**Background**

We sell motion components through a web shop to people who build small machines: feeders, labellers, belt axes. They now buy a step motor, a drive and an encoder separately, and many returns come from wiring faults between them. We want an integrated stepper motor: motor, drive, encoder and Ethernet port in one body, which the customer bolts on and plugs in. It travels by parcel carrier.

**Goals**

- 2.4 N m holding torque, and speeds up to 50 rev/s on 48 V DC.
- Shaft position resolved to 0.1°.
- Control over Ethernet, with terminals for limit switches.
- Continuous running on a metal machine plate, in dry indoor air up to 40 °C.
- Cutting the supply at full speed, as an emergency stop does, must not harm the drive.
- On a returned unit, the electronics can be changed without opening the motor.

**Constraints**

- Volume: 6,000 a year.
- Mounting: NEMA 23 pattern, with a 38.1 mm pilot and four 5 mm holes on a 47.14 mm square, on a 60 mm square frame (NEMA 24). Customers put the screws in from the motor's side.
- Shaft: 8 mm, at least 20 mm long, with a flat.
- Belt pull: 100 N, 20 mm in front of the flange.
- Envelope: at most 140 mm behind the flange and 95 mm high, without plugs. Mass at most 1.8 kg.
- Handling: 100 N upward anywhere on the casing, since people lift it by whatever stands out; 66 N to pull the signal plug; 30 g knocks in any direction when packed.
- The maker is a motor manufacturer. Its moulds and casting dies open along one line, without side slides, and its final assembly bench does no soldering.

# The design

## What the numbers ask for

Three demands pull against each other: 2.4 N m from a 60 mm frame, 140 mm of length, and electronics beside a hot motor. The belt loads both bearings. With bearing centres 7.5 and 79.5 mm behind the flange, 100 N at 20 mm in front puts 100 × 27.5 / 72 = 38 N on the rear bearing and 138 N on the front one.

## Where the electronics go

The control board needs about 28 cm², and a board across the motor's rear offers about 20. Stacking everything behind the motor would add at least the network jack and its board, 16.3 + 1.6 mm, to a body of 125.5 mm. That makes 143 mm, which is too long. Putting everything on top would set the power transistors over the stator, the hottest place.

So I split it. The power board lies across the rear in a finned housing. The control board lies in a flat box on top, which reaches forward over the stator. The ports face up, so their openings lie along the cover mould's pull and need no slides. The body is 125.5 mm long and 82.6 mm high over the jack.

## Torque within the length

Fifty rotor teeth and two phases give 360 / (4 × 50) = 1.8° a step. One magnet between two 29 mm cores would have 874 mm² of face to feed about 1,385 mm² of tooth surface. Three sets of 8.5 mm cores ask each magnet to feed only about 406 mm². I use three sets, with a 2 mm NdFeB ring in each.

Two sets would give about two thirds of the torque, under 2 N m. A fourth adds 20.5 mm, and the body reaches 146 mm. Aluminium spacers of 1.5 mm part the sets, so all three magnets can point the same way and be magnetised by one pulse after the motor is closed. The rotor goes in while it is still blank.

Each of the eight poles carries 18 turns of 0.9 mm wire. More turns of thinner wire would need less current, but inductance rises with the square of the turns, and at 50 rev/s the current cycles at 50 × 50 = 2,500 Hz. At 6 A peak and 0.32 ohm a phase, the winding loses 6² × 0.32 = 11.5 W cold.

## Holding a 0.075 mm air gap

The rotor is 38 mm in a 38.15 mm bore. The magnets pull it toward the nearer side, by an estimated 6 N a micrometre, so everything that centres it is held close. Each end bell has a 38.145 mm spigot in the honed stator bore, true to its bearing seat within 0.025 mm.

Two 608 bearings are pressed on the shaft and slide in their seats. A brass ring clamps the front outer ring, and a wave spring of 60 N behind the rear one takes up play and growth. The belt's 138 N and the spring's 60 N together count as about 190 N on the front bearing. At a usual rating of 3.3 kN its life is (3,300 / 190)³ = 5,200 million turns, or 29,000 h at 50 rev/s, before any pull from the magnets. With the rotor 0.061 mm off centre, the worst I reckon with, they pull 6 × 61 = 366 N, half of it on each bearing. The front one then carries up to 138 + 183 = 321 N, and its life falls to about 6,000 h. The shaft is stainless steel 303, which is hardly magnetic and doesn't short the magnets. It sees 2,750 N mm / 50 mm³ = 55 MPa in bending. Even if the sharp shoulder behind the front bearing trebles that to 165 MPa, it stays under the fatigue limit of 303, about 240 MPa.

## A section that lets the screws through

Four M3 × 80 tie screws clamp front bell, stator and rear bell. Four M3 × 40 screws hold the drive to the rear bell from behind, so the drive comes off without loosening the motor. All eight sit in lobes, and between them the corners are hollowed to 4.6 mm from each mounting screw's axis. A 7 mm M4 head passes with 1.1 mm to spare. Stator, rear bell, barrier and housing share this section, so a key reaches the flange from behind.

## Keeping motor heat out of the drive

A 2.5 mm glass-filled PBT barrier separates the rear bell from the housing. The eight transistors lose about 0.4 W each and press on the housing through a silicone pad squeezed to 1.1 mm. Over their 222 mm² at 2 W/m K, 3.2 W gives about 8 °C across the pad. Nine fins on the back and grooves in both sides shed it. The processor cuts the current when bridges, encoder or its own die reach 85 °C.

## Reading the shaft

A reflective disc of 1,000 lines gives 4,000 counts a turn. Its reader wants a 0.75 mm gap, but stator stacks vary in length. The disc's hub therefore slides 0.6 mm either way on the shaft and is locked against a gauge.

## No loose leads

The coils end on sixteen pins moulded into the rear insulator, and a ring-shaped board joins them into two phases. A four-pin plug on it reaches through the rear bell and a chimney of the barrier into the power board. The encoder board and control board plug in directly too. Four blades on the barrier stand 8 mm high and guide the housing before the phase pins, which engage by 5.5 mm, meet their socket. All soldering is done on subassemblies, and no cable remains.

## The box that people will lift

The tray and cover overhang the housing by more than 50 mm. A 100 N lift at the nose pivots about the rear of the housing's land, and the two tray screws share 100 × 79.5 / 25.8 = 308 N. At those screws the tray carries 5,370 N mm, about 50 MPa in its trough section. Hence glass-filled PBT for the tray, with ribs that carry the screws' pull to its side walls. The cover passes the lift on to the tray through four screws and is PC-ABS. Two ribs under its roof hold the control board down on both sides of the signal header, beside two screws of the board's own.

## Making 6,000 a year

Bells and housing are die cast in aluminium A380, because coil rooms, pockets and fins come out in one shot; mating faces, seats, holes and threads are machined. The tall cast and moulded walls are drafted along one line. The tie screws' pockets open to the flange's sides but are formed along the axis. The housing's window for the tray is milled, since a cast one would need a slide. Laminations are stamped from 0.5 mm electrical steel and interlocked. Shaft, retainer and encoder hub are turned.

Bearings, magnets, code disc, reader, connectors and screws are bought.

## Assembly and service

Spring and wound stator go onto the rear bell, then the rotor with its front bell, on a guide because its 0.3 mm lead-in is small. Tie screws, the magnetising pulse, barrier, disc and reader follow, then the drive, tray, control board and cover. Service runs backwards from the cover and stops at the rear bell.

## Check against the brief

- Holding torque 2.4 N m: not met yet, and to be tested at the full 6 A. I estimate 2.6 within 8% with both phases on, but 2.3 with one alone, which falls short. The drive must keep the full current at rest, since halving it there would roughly halve the torque with it. Before release it must also give more than 6 A to a phase that holds alone. How much more, and how hot the copper then gets, has to be tested.
- 50 rev/s on 48 V: to be tested; I expect only some 0.3 N m there.
- Position to 0.1°: met, 0.09°. Play of the hub and disc can add a once-a-turn error of about 0.11°, so accuracy is poorer than resolution.
- Ethernet and limit-switch terminals: met.
- Continuous running at 40 °C: to be tested. I estimate 85 °C in the copper on a metal plate; without the plate it shouldn't run without pause. Standing at full current is no pause, since it heats the copper at least as much. The shop page and the manual say both.
- Supply cut at speed: to be tested. Above 75 V the bridges short the winding. A large inertia stopped along a ramp needs a clamp on the supply outside.
- Electronics changed with the motor closed: met.
- NEMA 23 mounting, screws from the motor's side: met, with a 38.08 mm pilot and four 5 mm holes on a 47.14 mm square.
- Shaft: met, 8 mm, 24 mm long, with a 20 mm flat.
- Belt pull 100 N: the shaft holds on the figures above. The bearings' life is open: the shop has still to say whether 6,000 h at the worst is enough, or the bells must centre the rotor more closely. The air gap is to be tested. At the worst of all limits I estimate 0.014 mm left, so each motor is turned by hand to feel for rub.
- Envelope: met, 125.5 mm and 82.6 mm. Mass: met, 1.59 kg.
- 100 N lift and 66 N plug pull: to be tested, mainly at the inserts.
- 30 g knocks: to be tested. The rotor, about 0.52 kg, pushes with 153 N, against an estimated 170 N of grip on the front journal.
- 6,000 a year: tooling suits it; not costed.
- No slides, no soldering at final assembly: met.

There is no holding brake, no safe-torque-off input and no seal beyond the bearing shields. Dry indoor air asks for no more seal. Whether cutting the supply will do as the only safe stop is a question for the shop, not yet answered. Without a brake, an upright belt axis can drop its load on someone when the supply is cut, so the shop page and the manual bar the motor from such axes unless they have a brake that closes without power. The model lacks two changes yet: its drive still halves the current at rest, and gives a phase that holds alone no more than 6 A.

design.py (build123d, millimetres) builds the pieces and their assembly, and ends with product, the parts list, where each made piece names the folder of its shop programs. Part 1 of 2:

FILE: design.py
"""Integrated NEMA 24 step motor with drive, encoder and Ethernet port.

The flange face lies at y = 0 and the shaft points to -y. Round pieces are built about
their own z, which runs to the rear; the pieces of the top box lie as they are fitted.
"""
from math import cos, hypot, pi, radians, sin, tan

from build123d import *


# Frame and stations along the axis
FRAME = 60
AXIS_Z = FRAME / 2
LENGTH = 125.5
FRONT_L = 11
SHEET = 0.5  # lamination
STATOR_SHEETS = 130  # on average: each stack is gauged to its length within half a sheet
STACK_L = STATOR_SHEETS * SHEET
REAR_L = 12.5
BARRIER_T = 2.5
REAR_Y = FRONT_L + STACK_L
BARRIER_Y = REAR_Y + REAR_L
HOUSING_Y = BARRIER_Y + BARRIER_T
DRAFT = 1  # outer walls of castings and mouldings
CORE_DRAFT = 3  # walls that shrink onto the die
STOCK = 0.5  # on cast faces that are machined
BREAK = 0.3  # lead-in chamfers
DEBURR = 0.25  # on the flange's edges that a hand meets

# Flange: NEMA 23 mounting, 47.14 bolt square and 38.1 pilot
FLANGE_T = 7
CORNER_R = 5
BOLT_SQUARE = 47.14
BOLT_D = 5
PILOT_D, PILOT_H = 38.08, 1.55
RECESS_D = 36.4
MOAT_D, MOAT_DEPTH = 32, 0.8
TIE_X, TIE_Y = 26.5, 16
TIE_POCKET_D, TIE_POCKET_DEPTH = 7.2, 3.1
TIE_HEAD_D, TIE_HEAD_H = 5.3, 2.2
TIE_L, LONG_THREAD = 80, 18
M3, M3_CLEAR = 3, 3.4
M25, M25_CLEAR, M25_CLOSE, M25_CORE = 2.5, 2.9, 2.7, 2.05
SPOT_D, SPOT_DEPTH = 6, 0.3  # bare metal under the heads of the tie and housing screws, which earth the drive
LOBE_R = FRAME / 2 - TIE_X
RELIEF_R = hypot(TIE_X - BOLT_SQUARE / 2, TIE_Y - BOLT_SQUARE / 2) - LOBE_R


def corners(x, y):
    return [(x, y), (-x, y), (-x, -y), (x, -y)]


def turned(at, angle):
    return at[0] * cos(radians(angle)) - at[1] * sin(radians(angle)), at[0] * sin(radians(angle)) + at[1] * cos(radians(angle))


BOLTS = corners(BOLT_SQUARE / 2, BOLT_SQUARE / 2)
TIES = corners(TIE_X, TIE_Y)
HOUSING_SCREWS = corners(TIE_Y, TIE_X)

# Bearings 608 and their seats
BEARING_BORE, BEARING_D, BEARING_W = 8, 22, 7
INNER_RING_D, OUTER_RING_BORE = 12.5, 19
BALL_D, BALL_CIRCLE = 4, 15.4
SEAT_D, SEAT_BAND = 22.005, [-0.005, 0.008]  # 22 H6, the outer rings slide
FRONT_BEARING_Y = FRONT_L - BEARING_W
RETAINER_D, RETAINER_PITCH = 23, 0.5  # M23 x 0.5
RETAINER_BORE = 13
RETAINER_FACE_D = 21.6
PIN_HOLE_D, PIN_CIRCLE, PIN_DEPTH, PIN_ANGLE = 2, 18.2, 2, 63
THREAD_RELIEF_D, THREAD_RELIEF_W = 23.2, 1
SPRING_D, SPRING_BORE, SPRING_T, SPRING_WAVES = 21.8, 16.2, 0.3, 3
SPRING_ROOM, SPRING_PRESS = 1.6, 0.1

# Inside of the bells
POCKET_R = 27.35  # half the width of the eight-sided room for the coil ends
FRONT_POCKET_DEPTH, REAR_POCKET_DEPTH = 6.8, 10.6
SPIGOT_H = 1.5
SPIGOT_RUNOUT = 0.2
HUB_D, BOSS_BORE = 27, 33.8
FRONT_GROOVE_DEPTH, REAR_GROOVE_DEPTH = 7.5, 9
FRONT_RIB_T, REAR_RIB_T = 2, 4
SHAFT_HOLE_D = 9
REGISTER_D, REGISTER_H = 20, 1.2
RIB_R = (HUB_D + BOSS_BORE) / 4
BARRIER_SCREWS = [turned((RIB_R, 0), angle) for angle in (135, 315)]
BARRIER_THREAD, BARRIER_DRILLED = 4.5, 5.5
CLOCK_AT, CLOCK_D, CLOCK_DEPTH = turned((RIB_R, 0), 45), 2.5, 2.5  # the barrier's peg

# Magnetic circuit
ROTOR_D = 38
AIR_GAP = 0.075
STATOR_BORE = ROTOR_D + 2 * AIR_GAP
SPIGOT_D = STATOR_BORE - 0.005  # js6 in the honed H6 bore
SPIGOT_POSITION = 0.025  # to the bearing's seat
ROTOR_TEETH = 50
TOOTH_PITCH = 360 / ROTOR_TEETH
ROTOR_NOTCH_D, STATOR_NOTCH_D = 1.45, 1.35  # round gaps, which leave all teeth 0.4 of the rotor's pitch wide
POLES, POLE_TEETH = 8, 6
STATOR_PITCH = TOOTH_PITCH * (1 - 1 / (4 * POLE_TEETH))  # a little finer than the rotor's, so that the teeth's detent torques cancel
HALF_POLE = 180 / POLES
POLE_W = 5.5
SHOE_R = 20.5  # back of the pole shoes
YOKE_R = 26.6  # bottom of the slots
THROAT_W = 2.5
SLOT_CORNER_R = 0.5
PEG_D, PEG_H = 1.5, 0.25  # half-sheared interlocks
STATOR_PEG_R, ROTOR_PEG_R = 23, 12
CORE_SHEETS, MAGNET_SETS = 17, 3
CORE_L = CORE_SHEETS * SHEET
MAGNET_D, MAGNET_BORE, MAGNET_T = 35, 10.6, 2
SPACER_BORE, SPACER_T = 10.7, 1.5  # non-magnetic, between one set's south core and the next one's north core
SET_PITCH = 2 * CORE_L + MAGNET_T + SPACER_T
ROTOR_L = MAGNET_SETS * SET_PITCH - SPACER_T  # gauged within 0.3, glue included
ROTOR_Y = FRONT_L + (STACK_L - ROTOR_L) / 2  # 1 mm from each bell's spigot, and 0.7 at the worst
CORE_BORE = 10.5

# Slot liners, insulators and coils
LINER_T, LINER_PLAY, LINER_BEND_R, CUFF = 0.25, 0.02, 0.3, 0.6  # polyester film, which stands out of the stack by its cuff
LINER_L = STACK_L + 2 * CUFF
RIB_DRAFT = 0.5
SADDLE_W, SADDLE_T, SADDLE_EDGE = POLE_W - 0.1, 1.2, 0.45
FENCE_R, FENCE_T, FRONT_FENCE_H, REAR_FENCE_H = 26.95, 1.1, 6.2, 7.4
LIP_R, LIP_T, LIP_H = 20.55, 1, 6.2
CORNER_W, CORNER_FROM, CORNER_H, TONGUE_L, TONGUE_PLAY = 5.8, 25, 3.4, 2.4, 0.05  # the block in each corner of the fence
TERMINAL_D, TERMINAL_L, TERMINAL_DEPTH, TERMINAL_PITCH, TERMINAL_R = 1, 10, 3.6, 3.4, 26.3
TERMINAL_Z = CORNER_H - TERMINAL_DEPTH
TERMINAL_HOLE_D, TERMINAL_ROOM = 1.2, 7.8
KEY_W, KEY_PLAY = 4, 0.2  # on the fence, for the coil board
WIRE_D, WIRE_PITCH = 0.9, 0.96  # bare, and over the enamel
COIL_TURNS, COIL_ROWS = 18, 5
PHASE_OHMS, PHASE_AMPS = 0.32, 6
COIL_X, COIL_R = 3.52, 21.55  # the first turn, across and along its pole
COIL_BEND_R = 1.1
START_JOG, START_Z, FINISH_Z = (1.3, 2.1), 6.55, 4.7  # the ways of the two ends to their pins
BOARD_T = 1.6
COIL_BOARD_Y = REAR_Y + REAR_FENCE_H
COIL_BOARD_R, COIL_BOARD_BORE = 26.4, 40.2

# The phase plug stands on the coil board, and reaches through bell and barrier into its socket on the power board
PHASE_PITCH, PHASE_R, PHASE_PIN, PHASE_HOLE_D = 3.96, 22.8, 1.14, 1.75
PHASE_PINS = [((k - 1.5) * PHASE_PITCH, -PHASE_R) for k in range(4)]
PHASE_L, PHASE_W, PHASE_PLUG_H, PHASE_SOCKET_H, PHASE_ENGAGE, PHASE_FUNNEL = 15.8, 3.6, 2.5, 8.9, 5.5, 2.8
PASSAGE_L, PASSAGE_W = 17.4, 4.4  # in the rear bell
CHIMNEY_L, CHIMNEY_W, CHIMNEY_WALL, CHIMNEY_ROOF, CHIMNEY_GAP = 18.4, 6.2, 1.4, 2.4, 0.8  # on the barrier
GUIDE_D, GUIDE_FUNNEL_D = 1.9, 2.9
TAIL = 0.6  # of soldered pins that face a coil or the code disc

# Shaft
SHAFT_D = 7.99  # 8 g6
SHAFT_OUT = 24
FLAT_L, FLAT_H = 20, 7.5
FLAT_ANGLE = 237  # where the flat faces, seen from the rear
TIP_CHAMFER = 0.6
CENTRE_D = 1.2
JOURNAL_D, JOURNAL_BAND = 8.005, [-0.004, 0.002]  # 8 k5
CORE_SEAT_D = CORE_BORE + 0.03
SHOULDER_D = 10  # what a 608 asks behind its inner ring
COLLAR_D = 12
NECK_D = 7
STUB_D = 4.98
STUB_FLAT_L, STUB_FLAT_H = 5, 4.5  # for the set screw
STUB_FLAT_ANGLE = 90 - FLAT_ANGLE

# Encoder
HUB_Y, HUB_SLIDE = BARRIER_Y + 1, 0.6  # the hub slides so far each way, which takes up the stator's length
STUB_Y = HUB_Y - HUB_SLIDE
ENCODER_HUB_D, ENCODER_HUB_BORE, ENCODER_HUB_L = 12, 5, 6.5
HUB_FLANGE_D, HUB_FLANGE_T = 18, 1
HUB_PILOT_D, HUB_PILOT_H = 7.97, 0.8
SET_SCREW_Z, SET_SCREW_L = 3.5, 3
SHAFT_END_Y = HUB_Y + ENCODER_HUB_L
DISC_D, DISC_BORE, DISC_T = 28, 8, 0.3
TRACK_R = 12.7  # 1000 lines at 318 to the inch
READER_L, READER_W, READER_H, READER_GAP = 3.95, 3.4, 1, 0.75
ENCODER_BOARD_Y = SHAFT_END_Y + DISC_T + READER_GAP + READER_H
ENCODER_BOARD_W, ENCODER_BOARD_TOP, ENCODER_BOARD_BOTTOM = 43.5, 3, -8
POST_X, POST_D, POST_PILOT_D, POST_CLEAR = 18.5, 4.8, 1.8, 2.4
DOWEL_Y, DOWEL_POST_D, DOWEL_D, DOWEL_HOLE_D = -5.5, 2.8, 1.5, 1.6
READER_AT = (-TRACK_R, 0)
SIGNAL_AT, SIGNAL_POLES, SIGNAL_PLUG_H, SIGNAL_SOCKET_H, SIGNAL_ENGAGE = (0, 1.2), 6, 1.5, 4.5, 3.2  # from the encoder board straight into the power board

# Heat barrier and drive housing
BARRIER_HOLE_D = 14
REGISTER_PLAY = 0.08
LOCATOR_L, LOCATOR_T, LOCATOR_H, LOCATOR_PLAY = 12, 1.8, 8, 0.1
HOUSING_L = LENGTH - HOUSING_Y
ROOM_X, ROOM_R, ROOM_DRAFT = 24.3, 26.4, 2
FIN_H, BACK_T = 6, 2.5
BACK_Z = HOUSING_L - FIN_H
FLOOR_Z = BACK_Z - BACK_T
GROOVES, GROOVE_PITCH, GROOVE_W, GROOVE_X, GROOVE_Z = 7, 5, 2.2, 27.2, 3
FINS, FIN_PITCH, FIN_T, FIN_REACH, FIN_CORNER = 9, 5, 2, 27, 36.5
LAND_W, LAND_H = 30, 0.4
HOUSING_SCREW_L = 40
POWER_BOARD_Y = 112
POWER_BOARD_X, POWER_BOARD_R = 22.9, 25
POWER_SCREWS = [(-20, -2), (20, -2), (-15, -16.2), (15, -16.2)]
BOSS_ANGLES = [180, 0, 225, 315]  # toward the wall that each boss is tied to
BOSS_D, BOSS_TAIL, BOSS_THREAD, BOSS_DRILLED = 5.4, 3.5, 5.5, 6.4
FET_L, FET_W, FET_H = 6, 5.15, 1  # TDSON-8
FET_PITCH, HIGH_Y, LOW_Y = 7, 1.5, -7.5
FET_COLUMNS = [(k - 1.5) * FET_PITCH for k in range(4)]
PAD_L, PAD_W, PAD_T, PAD_SQUEEZE = 27, 16, 1.5, 0.4
PAD_Y = (HIGH_Y + LOW_Y) / 2
BOSS_Z = POWER_BOARD_Y + BOARD_T - HOUSING_Y
PEDESTAL_Z = BOSS_Z + FET_H + PAD_T - PAD_SQUEEZE
LINK_PITCH, LINK_COLUMNS, LINK_PIN, LINK_HOLE_D, LINK_FUNNEL = 2, 10, 0.5, 0.8, 1.6  # 2 x 10 header between the boards
LINK_MOUTH, LINK_BODY, LINK_TAILS, LINK_ENGAGE = 24.3, 6.3, 8.6, 4
LINK_Y = POWER_BOARD_Y - LINK_PITCH

# Top box
BOX_W, BOX_Y, BOX_TOP = 42, 37, 75
BOX_L = LENGTH - BOX_Y
BOX_MID = BOX_Y + BOX_L / 2
COVER_Z, COVER_WALL, COVER_CORNER_R, COVER_EDGE_R, COVER_HEM_R = 62.4, 1.7, 3, 2.2, 1.2
TRAY_Z = FRAME + LAND_H
TRAY_PLAY, TRAY_EDGE_R = 0.15, 2.2
TRAY_FLOOR, TRAY_WALL, TRAY_TOP = 1.8, 1.6, 72.5  # its walls rise inside the cover and carry the overhang
TRAY_W, TRAY_L = BOX_W - 2 * (COVER_WALL + TRAY_PLAY), BOX_L - 2 * (COVER_WALL + TRAY_PLAY)
CONTROL_BOARD_Z = 64.7
DECK_Z = CONTROL_BOARD_Z + BOARD_T
BOARD_PLAY = 0.2  # the tray's walls lead the control board in before its header meets the socket
CONTROL_BOARD_W, CONTROL_BOARD_L = (side - 2 * (TRAY_WALL + BOARD_PLAY) for side in (TRAY_W, TRAY_L))
LEDGES, LEDGE_X, RIB_T = (-24, 23), 16.1, 1.1  # ribs under the board's long edges
SCREW_X = 12.8
COVER_SCREWS = corners(SCREW_X, 36)
DECK_SCREWS = [(-SCREW_X, -11.6), (SCREW_X, -11.6)]  # the control board's own, beside the IO header
WELL_D, WELL_WALL, WELL_FLOOR = 5.4, 1.2, 1.4
INSERT_D, INSERT_L, INSERT_BOSS_D = 3.5, 3, 6.8
SHORT_SCREW_L, DECK_SCREW_L = 6, 4
TRAY_SCREW_X, TRAY_SCREW_Y = 11.8, 93.7
TRAY_SCREWS = [(-TRAY_SCREW_X, TRAY_SCREW_Y), (TRAY_SCREW_X, TRAY_SCREW_Y)]
BUTTON_D, BUTTON_H = 5.7, 1.65  # ISO 7380 M3
BEAM_T, BEAM_PITCH, BEAM_FLOOR = 1.4, 7.4, 2.2  # a channel across the floor carries the screws' pull to the side walls
BEAMS = [TRAY_SCREW_Y - BOX_MID + side * BEAM_PITCH / 2 for side in (-1, 1)]
IO_RIB_Y = 1.6  # under the IO header
WINDOW_L, WINDOW_W, WINDOW_R, WINDOW_PLAY = 24, 8, 2.2, 0.08  # for the board header
COLLAR_H, COLLAR_WALL = 1.5, 1.4  # of the tray, in that window
FEET = [(-10, 44), (10, 44)]
PORT_PLAY, LATCH_ROOM = 0.4, 1.5  # round a header, and on the side of its plug's hook
JACK_AT, JACK_W, JACK_L, JACK_H = (-7.3, 96.2), 16, 17.6, 16.3  # upright RJ45
JACK_PEGS, JACK_PEG_D = [(-5.715, 3.5), (5.715, 3.5)], 3.17
IO_AT, IO_POLES, IO_PITCH, IO_L, IO_W, IO_H, IO_HOLE_D = (-0.5, 79.3), 11, 2.5, 29.4, 8.1, 10.1, 1.2
IO_FRONT, IO_REAR = IO_AT[1] - IO_W / 2 - LATCH_ROOM, IO_AT[1] + IO_W / 2 + PORT_PLAY  # its port
HOLD_DOWNS = [IO_FRONT - BOX_MID - 0.7, IO_REAR - BOX_MID + 0.7]  # the cover's ribs on the board
HOLD_DOWN_L, HOLD_DOWN_T = 33, 1.2
SUPPLY_AT, SUPPLY_PITCH, SUPPLY_L, SUPPLY_W, SUPPLY_H, SUPPLY_HOLE_D = (9.8, 100.3), 5.08, 10.16, 7.25, 10, 1.2
SUPPLY_BEHIND = 4.35  # its body, from the pins to the side of the hook
SWITCH_AT, SWITCH_W, SWITCH_H, DIAL_D, DIAL_H, SWITCH_HOLE_D = (9.8, 53.8), 7.2, 3, 4, 2.2, 7.5
LED_AT, LED_PITCH, LED_HOLE_D, LED_H = [(9, 62), (13.8, 62)], 2.54, 0.9, 5.2


def flat(z):
    return Plane.XY.offset(z)


def on_top(at):
    """A place in the top box, from the box's middle."""
    return at[0], at[1] - BOX_MID


def grid(columns, rows, pitch, at=(0, 0)):
    return [(at[0] + (i - (columns - 1) / 2) * pitch, at[1] + (j - (rows - 1) / 2) * pitch) for i in range(columns) for j in range(rows)]


def slope(depth, angle):
    return depth * tan(radians(angle))


def frame_outline():
    """The motor's section: eight lobes for screws, and a hollow at each corner for the mounting bolts."""
    share = LOBE_R / (LOBE_R + RELIEF_R)
    meet = (TIE_X + (BOLT_SQUARE / 2 - TIE_X) * share, TIE_Y + (BOLT_SQUARE / 2 - TIE_Y) * share)
    with BuildSketch() as sketch:
        with BuildLine():
            for angle in range(0, 360, 90):
                a, b, c, d, e = (turned(p, angle) for p in ((FRAME / 2, -TIE_Y), (FRAME / 2, TIE_Y), meet, meet[::-1], (TIE_Y, FRAME / 2)))
                Line(a, b)
                RadiusArc(b, c, -LOBE_R)
                RadiusArc(c, d, RELIEF_R)
                RadiusArc(d, e, -LOBE_R)
        make_face()
    return sketch.sketch


def octagon(reach, corner, side=None):
    """Eight flats at reach from the axis; the two upright ones at side, if it is given."""
    side, across = side or reach, reach * 2**0.5
    quarter = [(side, across - side), (across - reach, reach)]
    half = quarter + [(-x, y) for x, y in quarter[::-1]]
    with BuildSketch() as sketch:
        Polygon(*half, *[(-x, -y) for x, y in half], align=None)
        fillet(sketch.vertices(), corner)
    return sketch.sketch


def section(points, rounds=()):
    """Half a section through the axis, as (r, z), with fillets at some of its points."""
    with BuildSketch() as sketch:
        Polygon(*points, align=None)
        for index, radius in rounds:
            fillet(sketch.vertices().sort_by_distance((*points[index], 0))[0], radius)
    return Plane.XZ * sketch.sketch


def obround(length, width, at=(0, 0), angle=0):
    with BuildSketch() as sketch:
        with Locations(at):
            SlotOverall(length, width, rotation=angle)
    return sketch.sketch


def slab(length, width, corner, at=(0, 0)):
    with BuildSketch() as sketch:
        with Locations(at):
            RectangleRounded(length, width, corner)
    return sketch.sketch


def discs(diameter, places=((0, 0),)):
    with BuildSketch() as sketch:
        with Locations(*places):
            Circle(diameter / 2)
    return sketch.sketch


def drafted(sketch, start, end, angle=DRAFT):
    """A prism that has the sketch's size at z = start and narrows toward z = end."""
    with BuildPart() as prisms:
        for outline in sketch.faces():
            with BuildPart() as prism:
                extrude(flat(start) * outline, amount=end - start, dir=(0, 0, 1))
                draft([face for face in prism.faces() if abs(face.normal_at().Z) < 0.5], Plane((0, 0, start), z_dir=(0, 0, end - start)), angle)
    return prisms.part


UP = (Align.CENTER, Align.CENTER, Align.MIN)
DOWN = (Align.CENTER, Align.CENTER, Align.MAX)


# ---------------------------------------------------------------- end bells

def coil_room(depth, groove_depth, rib):
    """What the die takes out of a bell, from its seat at z = 0 toward +z: the room for the coil ends, and four pockets in the boss."""
    boss_r, top = SPIGOT_D / 2 + 0.3, -SPIGOT_H - STOCK - 1
    wider = slope(-top, CORE_DRAFT)
    with BuildSketch() as mouths:
        Circle(BOSS_BORE / 2 + wider)
        Circle(HUB_D / 2 - wider, mode=Mode.SUBTRACT)
        with PolarLocations(0, 2, 45, 180):
            Rectangle(2 * BOSS_BORE, rib - 2 * wider, mode=Mode.SUBTRACT)
        fillet(mouths.vertices(), 1.5)
    with BuildPart() as pockets:
        add(drafted(mouths.sketch, top, groove_depth, CORE_DRAFT))
        fillet(pockets.edges().group_by(Axis.Z)[-1], 0.7)
    with BuildPart() as room:
        add(drafted(octagon(POCKET_R - slope(top, ROOM_DRAFT), 3), top, depth, ROOM_DRAFT))
        revolve(section([(0, top), (boss_r + slope(top + 2, ROOM_DRAFT), top), (boss_r + slope(depth + 2, ROOM_DRAFT), depth), (0, depth)]), Axis.Z, mode=Mode.SUBTRACT)
        fillet(room.edges().group_by(Axis.Z)[-1], 0.8)
        add(pockets.part)
    return room.part


def spigot_cut():
    """What the lathe takes off a bell's inner side, with the seat at z = 0 and the bell toward +z."""
    clear = -SPIGOT_H - 2 * STOCK
    return section([(0, clear), (FRAME, clear), (FRAME, 0), (SPIGOT_D / 2 + 2, 0), (SPIGOT_D / 2 + 2, SPIGOT_RUNOUT), (SPIGOT_D / 2, SPIGOT_RUNOUT),
                    (SPIGOT_D / 2, BREAK - SPIGOT_H), (SPIGOT_D / 2 - BREAK, -SPIGOT_H), (0, -SPIGOT_H)])


FRONT_SEAT = Plane((0, 0, FRONT_L), x_dir=(-1, 0, 0), z_dir=(0, 0, -1))


def front_bell_casting():
    nose, flare = -PILOT_H - STOCK, STOCK + DEBURR
    with BuildPart() as casting:
        add(drafted(slab(FRAME, FRAME, CORNER_R), FLANGE_T, -STOCK))
        chamfer(casting.edges().group_by(Axis.Z)[0], STOCK + BREAK)
        add(drafted(frame_outline(), FLANGE_T, FRONT_L + STOCK))
        add(drafted(discs(PILOT_D + 2 * STOCK), -STOCK, nose, CORE_DRAFT))
        extrude(flat(FRONT_L + STOCK) * discs(SPIGOT_D + 4), amount=SPIGOT_H)
        add(FRONT_SEAT * coil_room(FRONT_POCKET_DEPTH, FRONT_GROOVE_DEPTH, FRONT_RIB_T), mode=Mode.SUBTRACT)
        # the recess in the pilot, with its moat, and the cored bore
        revolve(section([(0, nose), (RECESS_D / 2 + 0.1, nose), (RECESS_D / 2 - 0.1, MOAT_DEPTH), (MOAT_D / 2 + 0.4, MOAT_DEPTH), (MOAT_D / 2 - 0.4, 0),
                         (BEARING_D / 2 - 0.3, 0), (BEARING_D / 2 - 0.8, FRONT_L - STOCK), (OUTER_RING_BORE / 2 - STOCK, FRONT_L - STOCK),
                         (OUTER_RING_BORE / 2 - STOCK - 0.15, FRONT_L + SPIGOT_H + STOCK), (0, FRONT_L + SPIGOT_H + STOCK)], [(2, 0.8)]), Axis.Z, mode=Mode.SUBTRACT)
        for x, y in TIES:
            at = (x + TIE_POCKET_D / 2 * (1 if x > 0 else -1), y)
            pocket = obround(2 * TIE_POCKET_D, TIE_POCKET_D + 2 * slope(STOCK, CORE_DRAFT), at)
            add(drafted(pocket, -STOCK, TIE_POCKET_DEPTH - SPOT_DEPTH, CORE_DRAFT), mode=Mode.SUBTRACT)
            # its edge is cast broken, so that facing leaves no burr
            mouth = obround(2 * TIE_POCKET_D + 2 * flare, TIE_POCKET_D + 2 * flare, at)
            add(drafted(mouth, -STOCK, 2 * DEBURR, 45), mode=Mode.SUBTRACT)
    return casting.part


def make_front_bell():
    nose, relief = -PILOT_H - 2 * STOCK, FRONT_BEARING_Y + 0.2
    with BuildPart() as bell:
        add(front_bell_casting())
        revolve(FRONT_SEAT * spigot_cut(), Axis.Z, mode=Mode.SUBTRACT)
        # flange face and pilot
        revolve(section([(0, nose), (FRAME, nose), (FRAME, 0), (PILOT_D / 2, 0), (PILOT_D / 2, BREAK - PILOT_H), (PILOT_D / 2 - BREAK, -PILOT_H), (0, -PILOT_H)]), Axis.Z, mode=Mode.SUBTRACT)
        # the retainer's thread and its relief, the bearing's seat and the lip behind it
        revolve(section([(0, 0), (RETAINER_D / 2 + BREAK, 0), (RETAINER_D / 2, BREAK), (RETAINER_D / 2, relief - THREAD_RELIEF_W), (THREAD_RELIEF_D / 2, relief - THREAD_RELIEF_W),
                         (THREAD_RELIEF_D / 2, relief), (SEAT_D / 2 + BREAK, relief), (SEAT_D / 2, relief + BREAK), (SEAT_D / 2, FRONT_L), (OUTER_RING_BORE / 2, FRONT_L),
                         (OUTER_RING_BORE / 2, FRONT_L + SPIGOT_H), (0, FRONT_L + SPIGOT_H)]), Axis.Z, mode=Mode.SUBTRACT)
        with Locations(Plane.XY.rotated((180, 0, 0))), Locations(*BOLTS):
            CounterSinkHole(BOLT_D / 2, BOLT_D / 2 + DEBURR, counter_sink_angle=90)
        with Locations(*TIES):
            Hole(M3_CLEAR / 2)
        extrude(discs(SPOT_D, TIES), amount=TIE_POCKET_DEPTH, mode=Mode.SUBTRACT)
    return bell.part


def phase_passage():
    wider = 2 * slope(REAR_L + STOCK - REAR_POCKET_DEPTH, CORE_DRAFT)
    return drafted(slab(PASSAGE_L + wider, PASSAGE_W + wider, 1.2, (0, -PHASE_R)), REAR_L + STOCK, REAR_POCKET_DEPTH, CORE_DRAFT)


def rear_bell_casting():
    floor = BEARING_W + SPRING_ROOM
    with BuildPart() as casting:
        add(drafted(frame_outline(), -STOCK, REAR_L + STOCK))
        extrude(flat(-STOCK) * discs(SPIGOT_D + 4), amount=-SPIGOT_H)
        add(coil_room(REAR_POCKET_DEPTH, REAR_GROOVE_DEPTH, REAR_RIB_T), mode=Mode.SUBTRACT)
        revolve(section([(0, -SPIGOT_H - STOCK), (BEARING_D / 2 - 0.3, -SPIGOT_H - STOCK), (BEARING_D / 2 - 0.8, floor - STOCK), (SHAFT_HOLE_D / 2 - 0.3, floor - STOCK),
                         (SHAFT_HOLE_D / 2 - 0.6, REAR_L + STOCK), (0, REAR_L + STOCK)], [(2, 0.8)]), Axis.Z, mode=Mode.SUBTRACT)
        add(phase_passage(), mode=Mode.SUBTRACT)
    return casting.part


def make_rear_bell():
    floor, back = BEARING_W + SPRING_ROOM, REAR_L + 2 * STOCK
    with BuildPart() as bell:
        add(rear_bell_casting())
        revolve(spigot_cut(), Axis.Z, mode=Mode.SUBTRACT)
        # the bearing's seat, the shaft's hole, the barrier's register and the rear face
        revolve(section([(0, -SPIGOT_H), (SEAT_D / 2 + BREAK, -SPIGOT_H), (SEAT_D / 2, BREAK - SPIGOT_H), (SEAT_D / 2, floor), (SHAFT_HOLE_D / 2, floor), (SHAFT_HOLE_D / 2, REAR_L - REGISTER_H),
                         (REGISTER_D / 2, REAR_L - REGISTER_H), (REGISTER_D / 2, REAR_L - BREAK), (REGISTER_D / 2 + BREAK, REAR_L), (FRAME, REAR_L), (FRAME, back), (0, back)]), Axis.Z, mode=Mode.SUBTRACT)
        with Locations(*TIES, *HOUSING_SCREWS):
            Hole(M3 / 2)
        # for the barrier's screws and its peg
        extrude(flat(REAR_L) * discs(M25, BARRIER_SCREWS), amount=-BARRIER_THREAD, mode=Mode.SUBTRACT)
        extrude(flat(REAR_L) * discs(M25_CORE, BARRIER_SCREWS), amount=-BARRIER_DRILLED, mode=Mode.SUBTRACT)
        extrude(flat(REAR_L) * discs(CLOCK_D, [CLOCK_AT]), amount=-CLOCK_DEPTH, mode=Mode.SUBTRACT)
    return bell.part


def make_retainer():
    r, cut = RETAINER_D / 2, (RETAINER_D - RETAINER_FACE_D) / 2
    with BuildPart() as ring:
        revolve(section([(RETAINER_BORE / 2, 0), (r - cut, 0), (r, cut), (r, FRONT_BEARING_Y - cut), (r - cut, FRONT_BEARING_Y), (OUTER_RING_BORE / 2, FRONT_BEARING_Y),
                         (OUTER_RING_BORE / 2 - 0.5, FRONT_BEARING_Y - 0.5), (RETAINER_BORE / 2, FRONT_BEARING_Y - 0.5)]), Axis.Z)
        with PolarLocations(PIN_CIRCLE / 2, 2):
            Cylinder(PIN_HOLE_D / 2, PIN_DEPTH, align=UP, mode=Mode.SUBTRACT)
    return ring.part


# ---------------------------------------------------------------- stator

def slot_corners(inset=0):
    """A winding slot about +y: the shoes' backs, two pole flanks and two flats of the yoke."""
    x, a = POLE_W / 2 + inset, radians(HALF_POLE)
    flank = [turned((x, (SHOE_R + inset - x * sin(a)) / cos(a)), HALF_POLE), turned((x, YOKE_R - inset), HALF_POLE)]
    return [(-u, v) for u, v in flank] + [(0, (YOKE_R - inset) / cos(a))] + flank[::-1]


def slot_outline(inset, corner):
    with BuildSketch() as sketch:
        Polygon(*slot_corners(inset), align=None)
        fillet(sketch.vertices(), corner)
    return sketch.sketch


POLE_ANGLES = [k * 360 / POLES for k in range(POLES)]
STATOR_NOTCHES = [turned((0, STATOR_BORE / 2), pole + (k - (POLE_TEETH - 2) / 2) * STATOR_PITCH) for pole in POLE_ANGLES for k in range(POLE_TEETH - 1)]
STATOR_PEGS = [turned((0, STATOR_PEG_R), pole) for pole in POLE_ANGLES[::2]]
ROTOR_NOTCHES = [turned((0, ROTOR_D / 2 - AIR_GAP), (k + 0.5) * TOOTH_PITCH) for k in range(ROTOR_TEETH)]
ROTOR_PEGS = [turned((0, ROTOR_PEG_R), angle) for angle in range(0, 360, 90)]


def stator_outline():
    slot = slot_outline(0, SLOT_CORNER_R)
    with BuildSketch() as sketch:
        add(frame_outline())
        Circle(STATOR_BORE / 2, mode=Mode.SUBTRACT)
        with PolarLocations(0, POLES, HALF_POLE):
            add(slot, mode=Mode.SUBTRACT)
            with Locations((0, SHOE_R - 1)):
                Rectangle(THROAT_W, 4, mode=Mode.SUBTRACT)
        with Locations(*STATOR_NOTCHES):
            Circle(STATOR_NOTCH_D / 2, mode=Mode.SUBTRACT)
        with Locations(*TIES, *HOUSING_SCREWS):
            Circle(M3_CLEAR / 2, mode=Mode.SUBTRACT)
    return sketch.sketch


def rotor_outline():
    with BuildSketch() as sketch:
        Circle(ROTOR_D / 2)
        Circle(CORE_BORE / 2, mode=Mode.SUBTRACT)
        with Locations(*ROTOR_NOTCHES):
            Circle(ROTOR_NOTCH_D / 2, mode=Mode.SUBTRACT)
    return sketch.sketch


def lamination(outline, pegs, last):
    """A sheet whose pegs lock into the next one; the last of a stack has holes in their place."""
    with BuildPart() as sheet:
        extrude(outline, amount=SHEET)
        extrude(discs(PEG_D, pegs), amount=SHEET if last else PEG_H, mode=Mode.SUBTRACT)
        if not last:
            extrude(flat(SHEET) * discs(PEG_D, pegs), amount=PEG_H)
    return sheet.part


def make_stator_lamination():
    return lamination(stator_outline(), STATOR_PEGS, False)


def make_stator_end_lamination():
    return lamination(stator_outline(), STATOR_PEGS, True)


def make_rotor_lamination():
    return lamination(rotor_outline(), ROTOR_PEGS, False)


def make_rotor_end_lamination():
    """Its chamfer leads the core into the stator's bore."""
    with BuildPart() as sheet:
        add(lamination(rotor_outline(), ROTOR_PEGS, True))
        revolve(section([(ROTOR_D / 2 - BREAK, SHEET), (ROTOR_D / 2 + BREAK, SHEET - 2 * BREAK), (ROTOR_D / 2 + BREAK, SHEET)]), Axis.Z, mode=Mode.SUBTRACT)
    return sheet.part


def make_slot_liner():
    outside, inside = slot_outline(LINER_PLAY, LINER_BEND_R + LINER_T), slot_outline(LINER_PLAY + LINER_T, LINER_BEND_R)
    with BuildPart() as liner:
        with BuildSketch():
            add(outside)
            add(inside, mode=Mode.SUBTRACT)
            with Locations((0, SHOE_R)):
                Rectangle(THROAT_W, 2, mode=Mode.SUBTRACT)
        extrude(amount=LINER_L)
    return liner.part


def fence(height):
    with BuildPart() as wall:
        add(drafted(octagon(FENCE_R, 2.2), CUFF, height, RIB_DRAFT))
        add(drafted(octagon(FENCE_R - FENCE_T, 1.2), CUFF, height, -RIB_DRAFT), mode=Mode.SUBTRACT)
    return wall.part


def insulator(height):
    """A saddle and a lip on each pole, a fence round the coils, and a block in each corner whose tongue stands in the slot. z = 0 is the stack's face."""
    lip = drafted(slab(SADDLE_W - 0.1, LIP_T, 0.3, (0, LIP_R)), CUFF, LIP_H, RIB_DRAFT)
    block = slab(CORNER_W, 10, 0.5, (0, CORNER_FROM + 5))
    corner = drafted(block & slot_outline(-0.1, 3), CUFF, CORNER_H, RIB_DRAFT)
    tongue = drafted(block & slot_outline(LINER_PLAY + LINER_T + TONGUE_PLAY, 1.5), CUFF, -TONGUE_L, CORE_DRAFT)
    with BuildPart() as saddle:
        with BuildSketch(Plane.XZ.offset(-LIP_R)) as outline:
            Rectangle(SADDLE_W, SADDLE_T, align=(Align.CENTER, Align.MIN))
            chamfer(outline.vertices().group_by(Axis.Y)[-1], SADDLE_EDGE)
        extrude(amount=FENCE_R - 0.2 - LIP_R, dir=(0, 1, 0))
    with BuildPart() as spool:
        add(fence(height))
        with PolarLocations(0, POLES):
            add(saddle.part)
            add(lip)
        with PolarLocations(0, POLES, HALF_POLE):
            add(corner)
            add(tongue)
    return spool.part


def make_insulator():
    return insulator(FRONT_FENCE_H)


START_PIN, FINISH_PIN = [turned((side * TERMINAL_PITCH / 2, TERMINAL_R), side * HALF_POLE) for side in (1, -1)]
TERMINALS = [turned(pin, pole) for pole in POLE_ANGLES for pin in (START_PIN, FINISH_PIN)]


def terminal_spool():
    """The rear insulator: its fence is open at the corner blocks, and carries and keys the coil board."""
    gap = drafted(slab(TERMINAL_ROOM + 0.4, 8, 0.5, (0, TERMINAL_R + 1)), REAR_FENCE_H, CORNER_H, CORE_DRAFT)
    key = fence(REAR_FENCE_H + BOARD_T) & drafted(slab(KEY_W, 4, 0.5, (0, FENCE_R)), REAR_FENCE_H, REAR_FENCE_H + BOARD_T, RIB_DRAFT)
    with BuildPart() as spool:
        add(insulator(REAR_FENCE_H))
        with PolarLocations(0, POLES, HALF_POLE):
            add(gap, mode=Mode.SUBTRACT)
        add(key)
    return spool.part


def make_terminal_pin():
    with BuildPart() as pin:
        Cylinder(TERMINAL_D / 2, TERMINAL_L, align=UP)
        chamfer(pin.edges().filter_by(GeomType.CIRCLE), BREAK)
    return pin.part


def terminal_pins():
    pin = make_terminal_pin()
    with BuildPart() as pins:
        with Locations(*[(x, y, TERMINAL_Z) for x, y in TERMINALS]):
            add(pin)
    return pins.part


def make_terminal_insulator():
    """Its blocks are moulded round the pins that the coils are tied to."""
    with BuildPart() as spool:
        add(terminal_spool())
        add(terminal_pins(), mode=Mode.SUBTRACT)
    return spool.part


def coil_corners():
    """The wire's way round a pole on +y, from pin to pin: each corner, its bend's radius, and half of the step by which that bend carries the wire aside.
    z = 0 is the stack's rear face. Each turn steps on by a row at the front end, and each layer climbs to the next at the rear end."""
    def spot(side, layer, row, z):
        return Vector(side * (COIL_X + layer * WIRE_PITCH), COIL_R + row * WIRE_PITCH, z)

    # Both ends lie against their pins; the two wraps round each are left out
    touch, none = (TERMINAL_D + WIRE_D) / 2, Vector()
    lead = [Vector(START_PIN[0], START_PIN[1] - touch, START_Z), Vector(-COIL_X, START_PIN[1] - touch, START_Z),
            spot(-1, 0, -1, START_Z), spot(-1, 0, -1, START_JOG[1]), spot(-1, 0, 0, START_JOG[0])]
    way = [(point, COIL_BEND_R, none) for point in lead]
    for turn in range(COIL_TURNS):
        layer, step = divmod(turn, COIL_ROWS - 1)
        row, onto = list(range(COIL_ROWS))[::-1 if layer % 2 else 1][step:step + 2]
        over, radius, aside = SADDLE_T + (layer + 0.5) * WIRE_PITCH, COIL_BEND_R + layer * WIRE_PITCH, Vector(0, (onto - row) * WIRE_PITCH / 4)
        way += [(spot(-1, layer, row, -STACK_L - over) + aside, radius, aside), (spot(1, layer, onto, -STACK_L - over) - aside, radius, aside),
                (spot(1, layer, onto, over), radius, none), (spot(-1, (turn + 1) // (COIL_ROWS - 1), onto, over), radius, none)]
    last, end = spot(1, layer, onto, FINISH_Z), Vector(FINISH_PIN[0] - touch, FINISH_PIN[1] + WIRE_D / 2, FINISH_Z)
    aside = Vector((end.X - last.X) / 2, 0)
    return way[:-2] + [(last + aside, COIL_BEND_R, aside), (end, 0, none)]


def make_coil():
    way = coil_corners()
    with BuildPart() as coil:
        with BuildLine() as wire:
            here = way[0][0]
            for (corner, radius, aside), (after, _, next_aside) in zip(way[1:], way[2:]):
                heading, onward = (corner - aside - here).normalized(), (after - next_aside - corner - aside).normalized()
                lead = slope(radius, heading.get_angle(onward) / 2)
                start = corner - aside - heading * lead
                Line(here, start)
                here = corner + aside + onward * lead
                if aside.length:
                    Spline([start + (heading * sin(k * pi / 12) + onward * (1 - cos(k * pi / 12))) * radius + aside * k / 3 for k in range(7)], tangents=(heading, onward))
                else:
                    TangentArc(start, here, tangent=heading)
            Line(here, way[-1][0])
        with BuildSketch(Plane(way[0][0], z_dir=(1, 0, 0))):
            Circle(WIRE_D / 2)
        sweep(path=wire.line)
    return coil.part


def make_coil_board():
    with BuildPart() as board:
        extrude(octagon(COIL_BOARD_R, 3), amount=BOARD_T)
        extrude(slab(KEY_W + 2 * KEY_PLAY, 4, 0.5, (0, FENCE_R - FENCE_T - KEY_PLAY + 2)), amount=BOARD_T, mode=Mode.SUBTRACT)
        Hole(COIL_BOARD_BORE / 2)
        with Locations(*TERMINALS):
            Hole(TERMINAL_HOLE_D / 2)
        with Locations(*PHASE_PINS):
            Hole(PHASE_HOLE_D / 2)
    return board.part


# ---------------------------------------------------------------- rotor

def shaft_profile():
    """(diameter, z) from the output's tip to the encoder's end."""
    collar, journal = ROTOR_Y + ROTOR_L, REAR_Y + BEARING_W
    return [(SHAFT_D - 2 * TIP_CHAMFER, -SHAFT_OUT), (SHAFT_D, TIP_CHAMFER - SHAFT_OUT), (SHAFT_D, FRONT_BEARING_Y - 1), (JOURNAL_D, FRONT_BEARING_Y - 0.5), (JOURNAL_D, FRONT_L),
            (SHOULDER_D, FRONT_L), (CORE_SEAT_D, FRONT_L + 1), (CORE_SEAT_D, collar), (COLLAR_D, collar), (COLLAR_D, REAR_Y),
            (JOURNAL_D, REAR_Y), (JOURNAL_D, journal), (NECK_D, journal + 1), (NECK_D, STUB_Y), (STUB_D, STUB_Y), (STUB_D, SHAFT_END_Y - BREAK), (STUB_D - 2 * BREAK, SHAFT_END_Y)]


def make_shaft():
    centre = CENTRE_D / 2
    with BuildPart() as shaft:
        revolve(section([(0, centre - SHAFT_OUT), (centre, -SHAFT_OUT), *[(d / 2, z) for d, z in shaft_profile()], (centre, SHAFT_END_Y), (0, SHAFT_END_Y - centre)]), Axis.Z)
        with Locations((FLAT_H - SHAFT_D / 2, 0, -SHAFT_OUT)):
            Box(SHAFT_D, SHAFT_D, FLAT_L, align=(Align.MIN, Align.CENTER, Align.MIN), mode=Mode.SUBTRACT)
        with Locations((0, 0, SHAFT_END_Y)), PolarLocations(STUB_FLAT_H - STUB_D / 2, 1, STUB_FLAT_ANGLE):
            Box(STUB_D, STUB_D, STUB_FLAT_L, align=(Align.MIN, Align.CENTER, Align.MAX), mode=Mode.SUBTRACT)
    return shaft.part


def ring(outside, bore, thickness):
    with BuildPart() as part:
        Cylinder(outside / 2, thickness, align=UP)
        Hole(bore / 2)
    return part.part


def make_magnet():
    return ring(MAGNET_D, MAGNET_BORE, MAGNET_T)


def make_rotor_spacer():
    return ring(MAGNET_D, SPACER_BORE, SPACER_T)


def make_inner_ring():
    with BuildPart() as part:
        add(ring(INNER_RING_D, BEARING_BORE, BEARING_W))
        chamfer(part.edges().filter_by(GeomType.CIRCLE), BREAK)
        with Locations((0, 0, BEARING_W / 2)):
            Torus(BALL_CIRCLE / 2, BALL_D / 2 + 0.02, mode=Mode.SUBTRACT)  # the raceway
    return part.part


def make_outer_ring():
    # With its two shields; its balls are drawn as one ring
    with BuildPart() as part:
        add(ring(BEARING_D, INNER_RING_D + 0.1, BEARING_W))
        chamfer(part.edges().filter_by(GeomType.CIRCLE).group_by(SortBy.RADIUS)[-1], BREAK)
        with Locations((0, 0, 0), (0, 0, BEARING_W)):
            Cylinder(OUTER_RING_BORE / 2, 2 * BREAK, mode=Mode.SUBTRACT)
        with Locations((0, 0, BEARING_W / 2)):
            Torus(BALL_CIRCLE / 2, BALL_D / 2)
    return part.part


def make_wave_spring():
    # Its ends overlap; it is drawn as a closed ring
    swing, steps = (SPRING_ROOM + 2 * SPRING_PRESS - SPRING_T) / 2, 8 * SPRING_WAVES

    def wave(diameter, lift):
        return Edge.make_spline([Vector(*turned((diameter / 2, 0), 360 * k / steps), SPRING_ROOM / 2 + lift + swing * cos(2 * pi * SPRING_WAVES * k / steps)) for k in range(steps)],
                                periodic=True, parameters=list(range(steps + 1)))

    rims = [wave(d, lift * SPRING_T / 2) for d, lift in ((SPRING_BORE, -1), (SPRING_D, -1), (SPRING_D, 1), (SPRING_BORE, 1))]
    with BuildPart() as spring:
        add(Solid(Shell([Face.make_surface_from_curves(a, b) for a, b in zip(rims, rims[1:] + rims[:1])])))
    return spring.part


# ---------------------------------------------------------------- encoder

def make_encoder_hub():
    bore, flange, top = ENCODER_HUB_BORE / 2, ENCODER_HUB_L - HUB_FLANGE_T, ENCODER_HUB_L + HUB_PILOT_H
    with BuildPart() as hub:
        revolve(section([(bore, BREAK), (bore + BREAK, 0), (ENCODER_HUB_D / 2 - BREAK, 0), (ENCODER_HUB_D / 2, BREAK), (ENCODER_HUB_D / 2, flange), (HUB_FLANGE_D / 2, flange), (HUB_FLANGE_D / 2, ENCODER_HUB_L),
                         (HUB_PILOT_D / 2, ENCODER_HUB_L), (HUB_PILOT_D / 2, top - BREAK), (HUB_PILOT_D / 2 - BREAK, top), (bore, top)]), Axis.Z)
        with BuildSketch(Plane.ZX):
            with Locations((SET_SCREW_Z, 0)):
                Circle(M3 / 2)
        extrude(amount=ENCODER_HUB_D, mode=Mode.SUBTRACT)
    return hub.part


def make_code_disc():
    return ring(DISC_D, DISC_BORE, DISC_T)


POSTS = [(-POST_X, 0), (POST_X, 0)]
DOWELS = [(-POST_X, DOWEL_Y), (POST_X, DOWEL_Y)]
POST_H = ENCODER_BOARD_Y - BARRIER_Y
SIGNAL_PINS = grid(SIGNAL_POLES, 1, LINK_PITCH, SIGNAL_AT)
CHIMNEY_H = POWER_BOARD_Y - PHASE_SOCKET_H - CHIMNEY_GAP - BARRIER_Y


def chimney_room():
    """The hollow under the chimney's roof, and a funnel for each phase pin."""
    ceiling = CHIMNEY_H - CHIMNEY_ROOF
    with BuildPart() as room:
        add(drafted(slab(CHIMNEY_L - 2 * CHIMNEY_WALL + 0.1, CHIMNEY_W - 2 * CHIMNEY_WALL + 0.1, 0.8, (0, -PHASE_R)), 0, ceiling))
        with Locations(*PHASE_PINS):
            with Locations((0, 0, ceiling)):
                Cone(GUIDE_FUNNEL_D / 2, GUIDE_D / 2, CHIMNEY_ROOF / 2, align=UP)
                Cylinder(GUIDE_D / 2, CHIMNEY_ROOF, align=UP)
    return room.part


def make_heat_barrier():
    with BuildPart() as barrier:
        add(drafted(frame_outline(), 0, BARRIER_T))
        # the spigot and the peg for the rear bell
        r, tip = REGISTER_D / 2 - REGISTER_PLAY, 0.2 - REGISTER_H
        revolve(section([(0, 0), (0, tip), (r - BREAK, tip), (r, tip + BREAK), (r, 0)]), Axis.Z)
        add(drafted(discs(CLOCK_D - REGISTER_PLAY, [CLOCK_AT]), 0, 1 - CLOCK_DEPTH, CORE_DRAFT))
        # posts and dowels of the encoder board
        add(drafted(discs(POST_D, POSTS), BARRIER_T, POST_H))
        add(drafted(discs(DOWEL_POST_D, DOWELS), BARRIER_T, POST_H))
        deck = barrier.faces().filter_by(Plane.XY).sort_by_distance((0, 0, BARRIER_T))[0]
        fillet([edge for root in deck.inner_wires() for edge in root.edges()], 0.6)
        add(drafted(discs(DOWEL_D, DOWELS), POST_H, POST_H + BOARD_T))
        add(drafted(discs(POST_PILOT_D, POSTS), POST_H, BARRIER_T + 1, RIB_DRAFT), mode=Mode.SUBTRACT)
        # four blades that lead the housing on before the plugs meet their sockets
        for angle in range(45, 360, 90):
            with BuildPart() as blade:
                add(drafted(obround(LOCATOR_L, LOCATOR_T, turned((0, ROOM_R - LOCATOR_PLAY - LOCATOR_T / 2), angle), angle), BARRIER_T, BARRIER_T + LOCATOR_H, ROOM_DRAFT))
                chamfer(blade.edges().group_by(Axis.Z)[-1], BREAK)
        # the chimney that guides the phase pins
        add(drafted(slab(CHIMNEY_L, CHIMNEY_W, 2, (0, -PHASE_R)), BARRIER_T, CHIMNEY_H, DRAFT))
        add(chimney_room(), mode=Mode.SUBTRACT)
        add(drafted(discs(BARRIER_HOLE_D), BARRIER_T, -REGISTER_H), mode=Mode.SUBTRACT)
        with Locations(*HOUSING_SCREWS):
            Hole(M3_CLEAR / 2)
        with Locations(*BARRIER_SCREWS):
            Hole(M25_CLEAR / 2)
    return barrier.part


def make_encoder_board():
    with BuildPart() as board:
        extrude(slab(ENCODER_BOARD_W, ENCODER_BOARD_TOP - ENCODER_BOARD_BOTTOM, 2, (0, (ENCODER_BOARD_TOP + ENCODER_BOARD_BOTTOM) / 2)), amount=BOARD_T)
        with Locations(*POSTS):
            Hole(POST_CLEAR / 2)
        with Locations(*DOWELS):
            Hole(DOWEL_HOLE_D / 2)
        with Locations(*SIGNAL_PINS):
            Hole(LINK_HOLE_D / 2)
    return board.part


def make_encoder_reader():
    with BuildPart() as reader:
        Box(READER_W, READER_L, READER_H, align=DOWN)
    return reader.part


# ---------------------------------------------------------------- drive

FIN_PLACES = [(k - (FINS - 1) / 2) * FIN_PITCH for k in range(FINS)]
GROOVE_PLACES = [(k - (GROOVES - 1) / 2) * GROOVE_PITCH for k in range(GROOVES)]

def housing_casting():
    with BuildPart() as casting:
        add(drafted(frame_outline(), -STOCK, BACK_Z))
        # the land for the tray
        add(drafted(slab(LAND_W + 1, 6, 1, (0, FRAME / 2 + LAND_H + 0.8 - 3)), -STOCK, BACK_Z))
        # cooling grooves in both sides, and fins on the back
        for y in GROOVE_PLACES:
            for side in (-1, 1):
                groove = obround(10, GROOVE_W + 2 * slope(BACK_Z - GROOVE_Z, DRAFT), (side * (GROOVE_X + 5 - slope(BACK_Z - GROOVE_Z, DRAFT)), y))
                with BuildPart(mode=Mode.SUBTRACT) as blade:
                    add(drafted(groove, BACK_Z, GROOVE_Z))
                    fillet(blade.edges().group_by(Axis.Z)[0], 0.8)
        for x in FIN_PLACES:
            add(drafted(obround(2 * min(FIN_REACH, FIN_CORNER - abs(x)), FIN_T, (x, 0), 90), BACK_Z, HOUSING_L, CORE_DRAFT))
        add(drafted(discs(BOSS_D - 0.8, POWER_SCREWS), BACK_Z, BACK_Z + BOSS_TAIL, CORE_DRAFT))
        back = casting.faces().filter_by(Plane.XY).sort_by_distance((FIN_PITCH / 2, 0, BACK_Z))[0]
        fillet([edge for root in back.inner_wires() for edge in root.edges()], 0.5)
        # the room for the boards, the power board's bosses and the transistors' pedestal
        with BuildPart(mode=Mode.SUBTRACT) as room:
            wider = slope(STOCK, ROOM_DRAFT)
            add(drafted(octagon(ROOM_R + wider, 3, ROOM_X + wider), -STOCK, FLOOR_Z, ROOM_DRAFT))
            add(drafted(slab(PAD_L + 1, PAD_W + 1, 2, (0, PAD_Y)), FLOOR_Z, PEDESTAL_Z - STOCK, 2 * CORE_DRAFT), mode=Mode.SUBTRACT)
            fillet(room.edges().group_by(Axis.Z)[-1], 0.8)
        for (x, y), angle in zip(POWER_SCREWS, BOSS_ANGLES):
            u, v = turned((1.5, 0), angle)
            boss = obround(BOSS_D + 3, BOSS_D, (x + u, y + v), angle)
            add(drafted(boss, FLOOR_Z, BOSS_Z - STOCK, CORE_DRAFT))
    return casting.part


def housing_top():
    """The land as a plane, with x and y as in the top box."""
    return Plane((0, FRAME / 2 + LAND_H, -HOUSING_Y), x_dir=(-1, 0, 0), z_dir=(0, 1, 0))


def make_drive_housing():
    with BuildPart() as housing:
        add(housing_casting())
        # the rim, the bosses and the pedestal are faced
        Box(2 * FRAME, 2 * FRAME, 2 * STOCK, align=DOWN, mode=Mode.SUBTRACT)
        extrude(octagon(ROOM_R - slope(BOSS_Z, ROOM_DRAFT), 3, ROOM_X - slope(BOSS_Z, ROOM_DRAFT)), amount=BOSS_Z, mode=Mode.SUBTRACT)
        extrude(flat(PEDESTAL_Z) * slab(PAD_L + 2, PAD_W + 2, 2, (0, PAD_Y)), amount=-2 * STOCK, mode=Mode.SUBTRACT)
        with Locations(*HOUSING_SCREWS):
            Hole(M3_CLEAR / 2)
        extrude(flat(BACK_Z) * discs(SPOT_D, HOUSING_SCREWS), amount=-SPOT_DEPTH, mode=Mode.SUBTRACT)
        extrude(flat(BOSS_Z) * discs(M25, POWER_SCREWS), amount=BOSS_THREAD, mode=Mode.SUBTRACT)
        extrude(flat(BOSS_Z) * discs(M25_CORE, POWER_SCREWS), amount=BOSS_DRILLED, mode=Mode.SUBTRACT)
        # the land is faced, and takes the header's window and the tray's screws
        extrude(housing_top() * slab(FRAME, 4 * LENGTH, 1), amount=2, mode=Mode.SUBTRACT)
        extrude(housing_top() * slab(WINDOW_L, WINDOW_W, WINDOW_R, (0, LINK_Y)), amount=-7, mode=Mode.SUBTRACT)
        extrude(housing_top() * discs(M3, TRAY_SCREWS), amount=-7, mode=Mode.SUBTRACT)
    return housing.part


def make_power_board():
    with BuildPart() as board:
        extrude(octagon(POWER_BOARD_R, 3, POWER_BOARD_X), amount=BOARD_T)
        with Locations(*POWER_SCREWS):
            Hole(M25_CLOSE / 2)
        with Locations(*PHASE_PINS):
            Hole(PHASE_HOLE_D / 2)
        with Locations(*grid(LINK_COLUMNS, 2, LINK_PITCH, (0, LINK_MOUTH - LINK_TAILS))):
            Hole(LINK_HOLE_D / 2)
    return board.part


def make_mosfet():
    with BuildPart() as fet:
        Box(FET_W, FET_L - 0.6, FET_H, align=UP)
        with Locations(*grid(4, 1, 1.27)):
            Box(0.45, FET_L + 0.2, 0.2, align=UP)
    return fet.part


def make_thermal_pad():
    with BuildPart() as pad:
        extrude(slab(PAD_L, PAD_W, 1), amount=PAD_T)
    return pad.part


# Plugs and sockets between the boards: z = 0 is the board's face.

def square_pin(width, tail, tip):
    """From z = -tail to its pointed tip."""
    with BuildPart() as pin:
        with Locations((0, 0, -tail)):
            Box(width, width, tail + tip, align=UP)
        chamfer(pin.edges().group_by(Axis.Z)[-1], width / 3)
    return pin.part


def contact_hole(width, funnel, depth):
    """A socket's hole with its funnel, from z = 0 down."""
    with BuildPart() as hole:
        with BuildSketch():
            Rectangle(funnel, funnel)
        with BuildSketch(flat((width - funnel) * 0.6)):
            Rectangle(width, width)
        loft()
        Box(width, width, depth + 1, align=DOWN)
    return hole.part


def make_phase_plug():
    pin = square_pin(PHASE_PIN, BOARD_T + TAIL, POWER_BOARD_Y - PHASE_SOCKET_H + PHASE_ENGAGE - COIL_BOARD_Y - BOARD_T)
    with BuildPart() as plug:
        extrude(slab(PHASE_L, PHASE_W, 0.4, (0, -PHASE_R)), amount=PHASE_PLUG_H)
        with Locations(*PHASE_PINS):
            add(pin)
    return plug.part


def make_phase_socket():
    hole = contact_hole(PHASE_PIN, PHASE_FUNNEL, PHASE_ENGAGE)
    with BuildPart() as socket:
        extrude(slab(PHASE_L, PHASE_W, 0.4, (0, -PHASE_R)), amount=PHASE_SOCKET_H)
        with Locations(*PHASE_PINS):
            Box(PHASE_PIN, PHASE_PIN, BOARD_T + 1.4, align=DOWN)
            with Locations((0, 0, PHASE_SOCKET_H)):
                add(hole, mode=Mode.SUBTRACT)
    return socket.part


def make_signal_plug():
    pin = square_pin(LINK_PIN, BOARD_T + TAIL, POWER_BOARD_Y - SIGNAL_SOCKET_H + SIGNAL_ENGAGE - ENCODER_BOARD_Y - BOARD_T)
    with BuildPart() as plug:
        with Locations(SIGNAL_AT):
            Box(SIGNAL_POLES * LINK_PITCH, LINK_PITCH, SIGNAL_PLUG_H, align=UP)
        with Locations(*SIGNAL_PINS):
            add(pin)
    return plug.part


def make_signal_socket():
    hole = contact_hole(LINK_PIN, LINK_FUNNEL, SIGNAL_ENGAGE - 0.2)
    with BuildPart() as socket:
        with Locations(SIGNAL_AT):
            Box(SIGNAL_POLES * LINK_PITCH + 0.4, LINK_PITCH + 0.4, SIGNAL_SOCKET_H, align=UP)
        with Locations(*SIGNAL_PINS):
            Box(LINK_PIN, 2 * LINK_PITCH - 0.4, 0.2, align=UP)
            with Locations((0, 0, SIGNAL_SOCKET_H)):
                add(hole, mode=Mode.SUBTRACT)
    return socket.part


def make_link_socket():
    """It lies on the board, with its mouth to -y."""
    hole = contact_hole(LINK_PIN, LINK_FUNNEL, LINK_ENGAGE)
    with BuildPart() as socket:
        Box(LINK_COLUMNS * LINK_PITCH, LINK_BODY, 2 * LINK_PITCH, align=(Align.CENTER, Align.MIN, Align.MIN))
        for x, z in grid(LINK_COLUMNS, 2, LINK_PITCH, (0, LINK_PITCH)):
            tail = LINK_TAILS + z - LINK_PITCH
            with Locations((x, 0, z)):
                Box(LINK_PIN, tail + LINK_PIN / 2, LINK_PIN, align=(Align.CENTER, Align.MIN, Align.CENTER))
                add(hole, rotation=(90, 0, 0), mode=Mode.SUBTRACT)
            with Locations((x, tail, z)):
                Box(LINK_PIN, LINK_PIN, z + BOARD_T + 1, align=DOWN)
    return socket.part


def make_link_header():
    """A stacking header; z = 0 is the control board's underside."""
    reach = CONTROL_BOARD_Z - AXIS_Z - LINK_MOUTH
    pin = square_pin(LINK_PIN, BOARD_T + 1, reach + LINK_ENGAGE)
    with BuildPart() as header:
        with Locations((0, 0, 0), (0, 0, LINK_PITCH + 0.5 - reach)):
            Box(LINK_COLUMNS * LINK_PITCH, 2 * LINK_PITCH, LINK_PITCH, align=DOWN)
        with Locations(*grid(LINK_COLUMNS, 2, LINK_PITCH)):
            add(pin, rotation=(180, 0, 0))
    return header.part


# ---------------------------------------------------------------- top box

TRAY_H, TRAY_SEAT, TRAY_WAIST = TRAY_TOP - TRAY_Z, CONTROL_BOARD_Z - TRAY_Z, TRAY_EDGE_R + 0.1
COVER_H = BOX_TOP - COVER_Z
WELL_Z = DECK_Z + WELL_FLOOR - COVER_Z
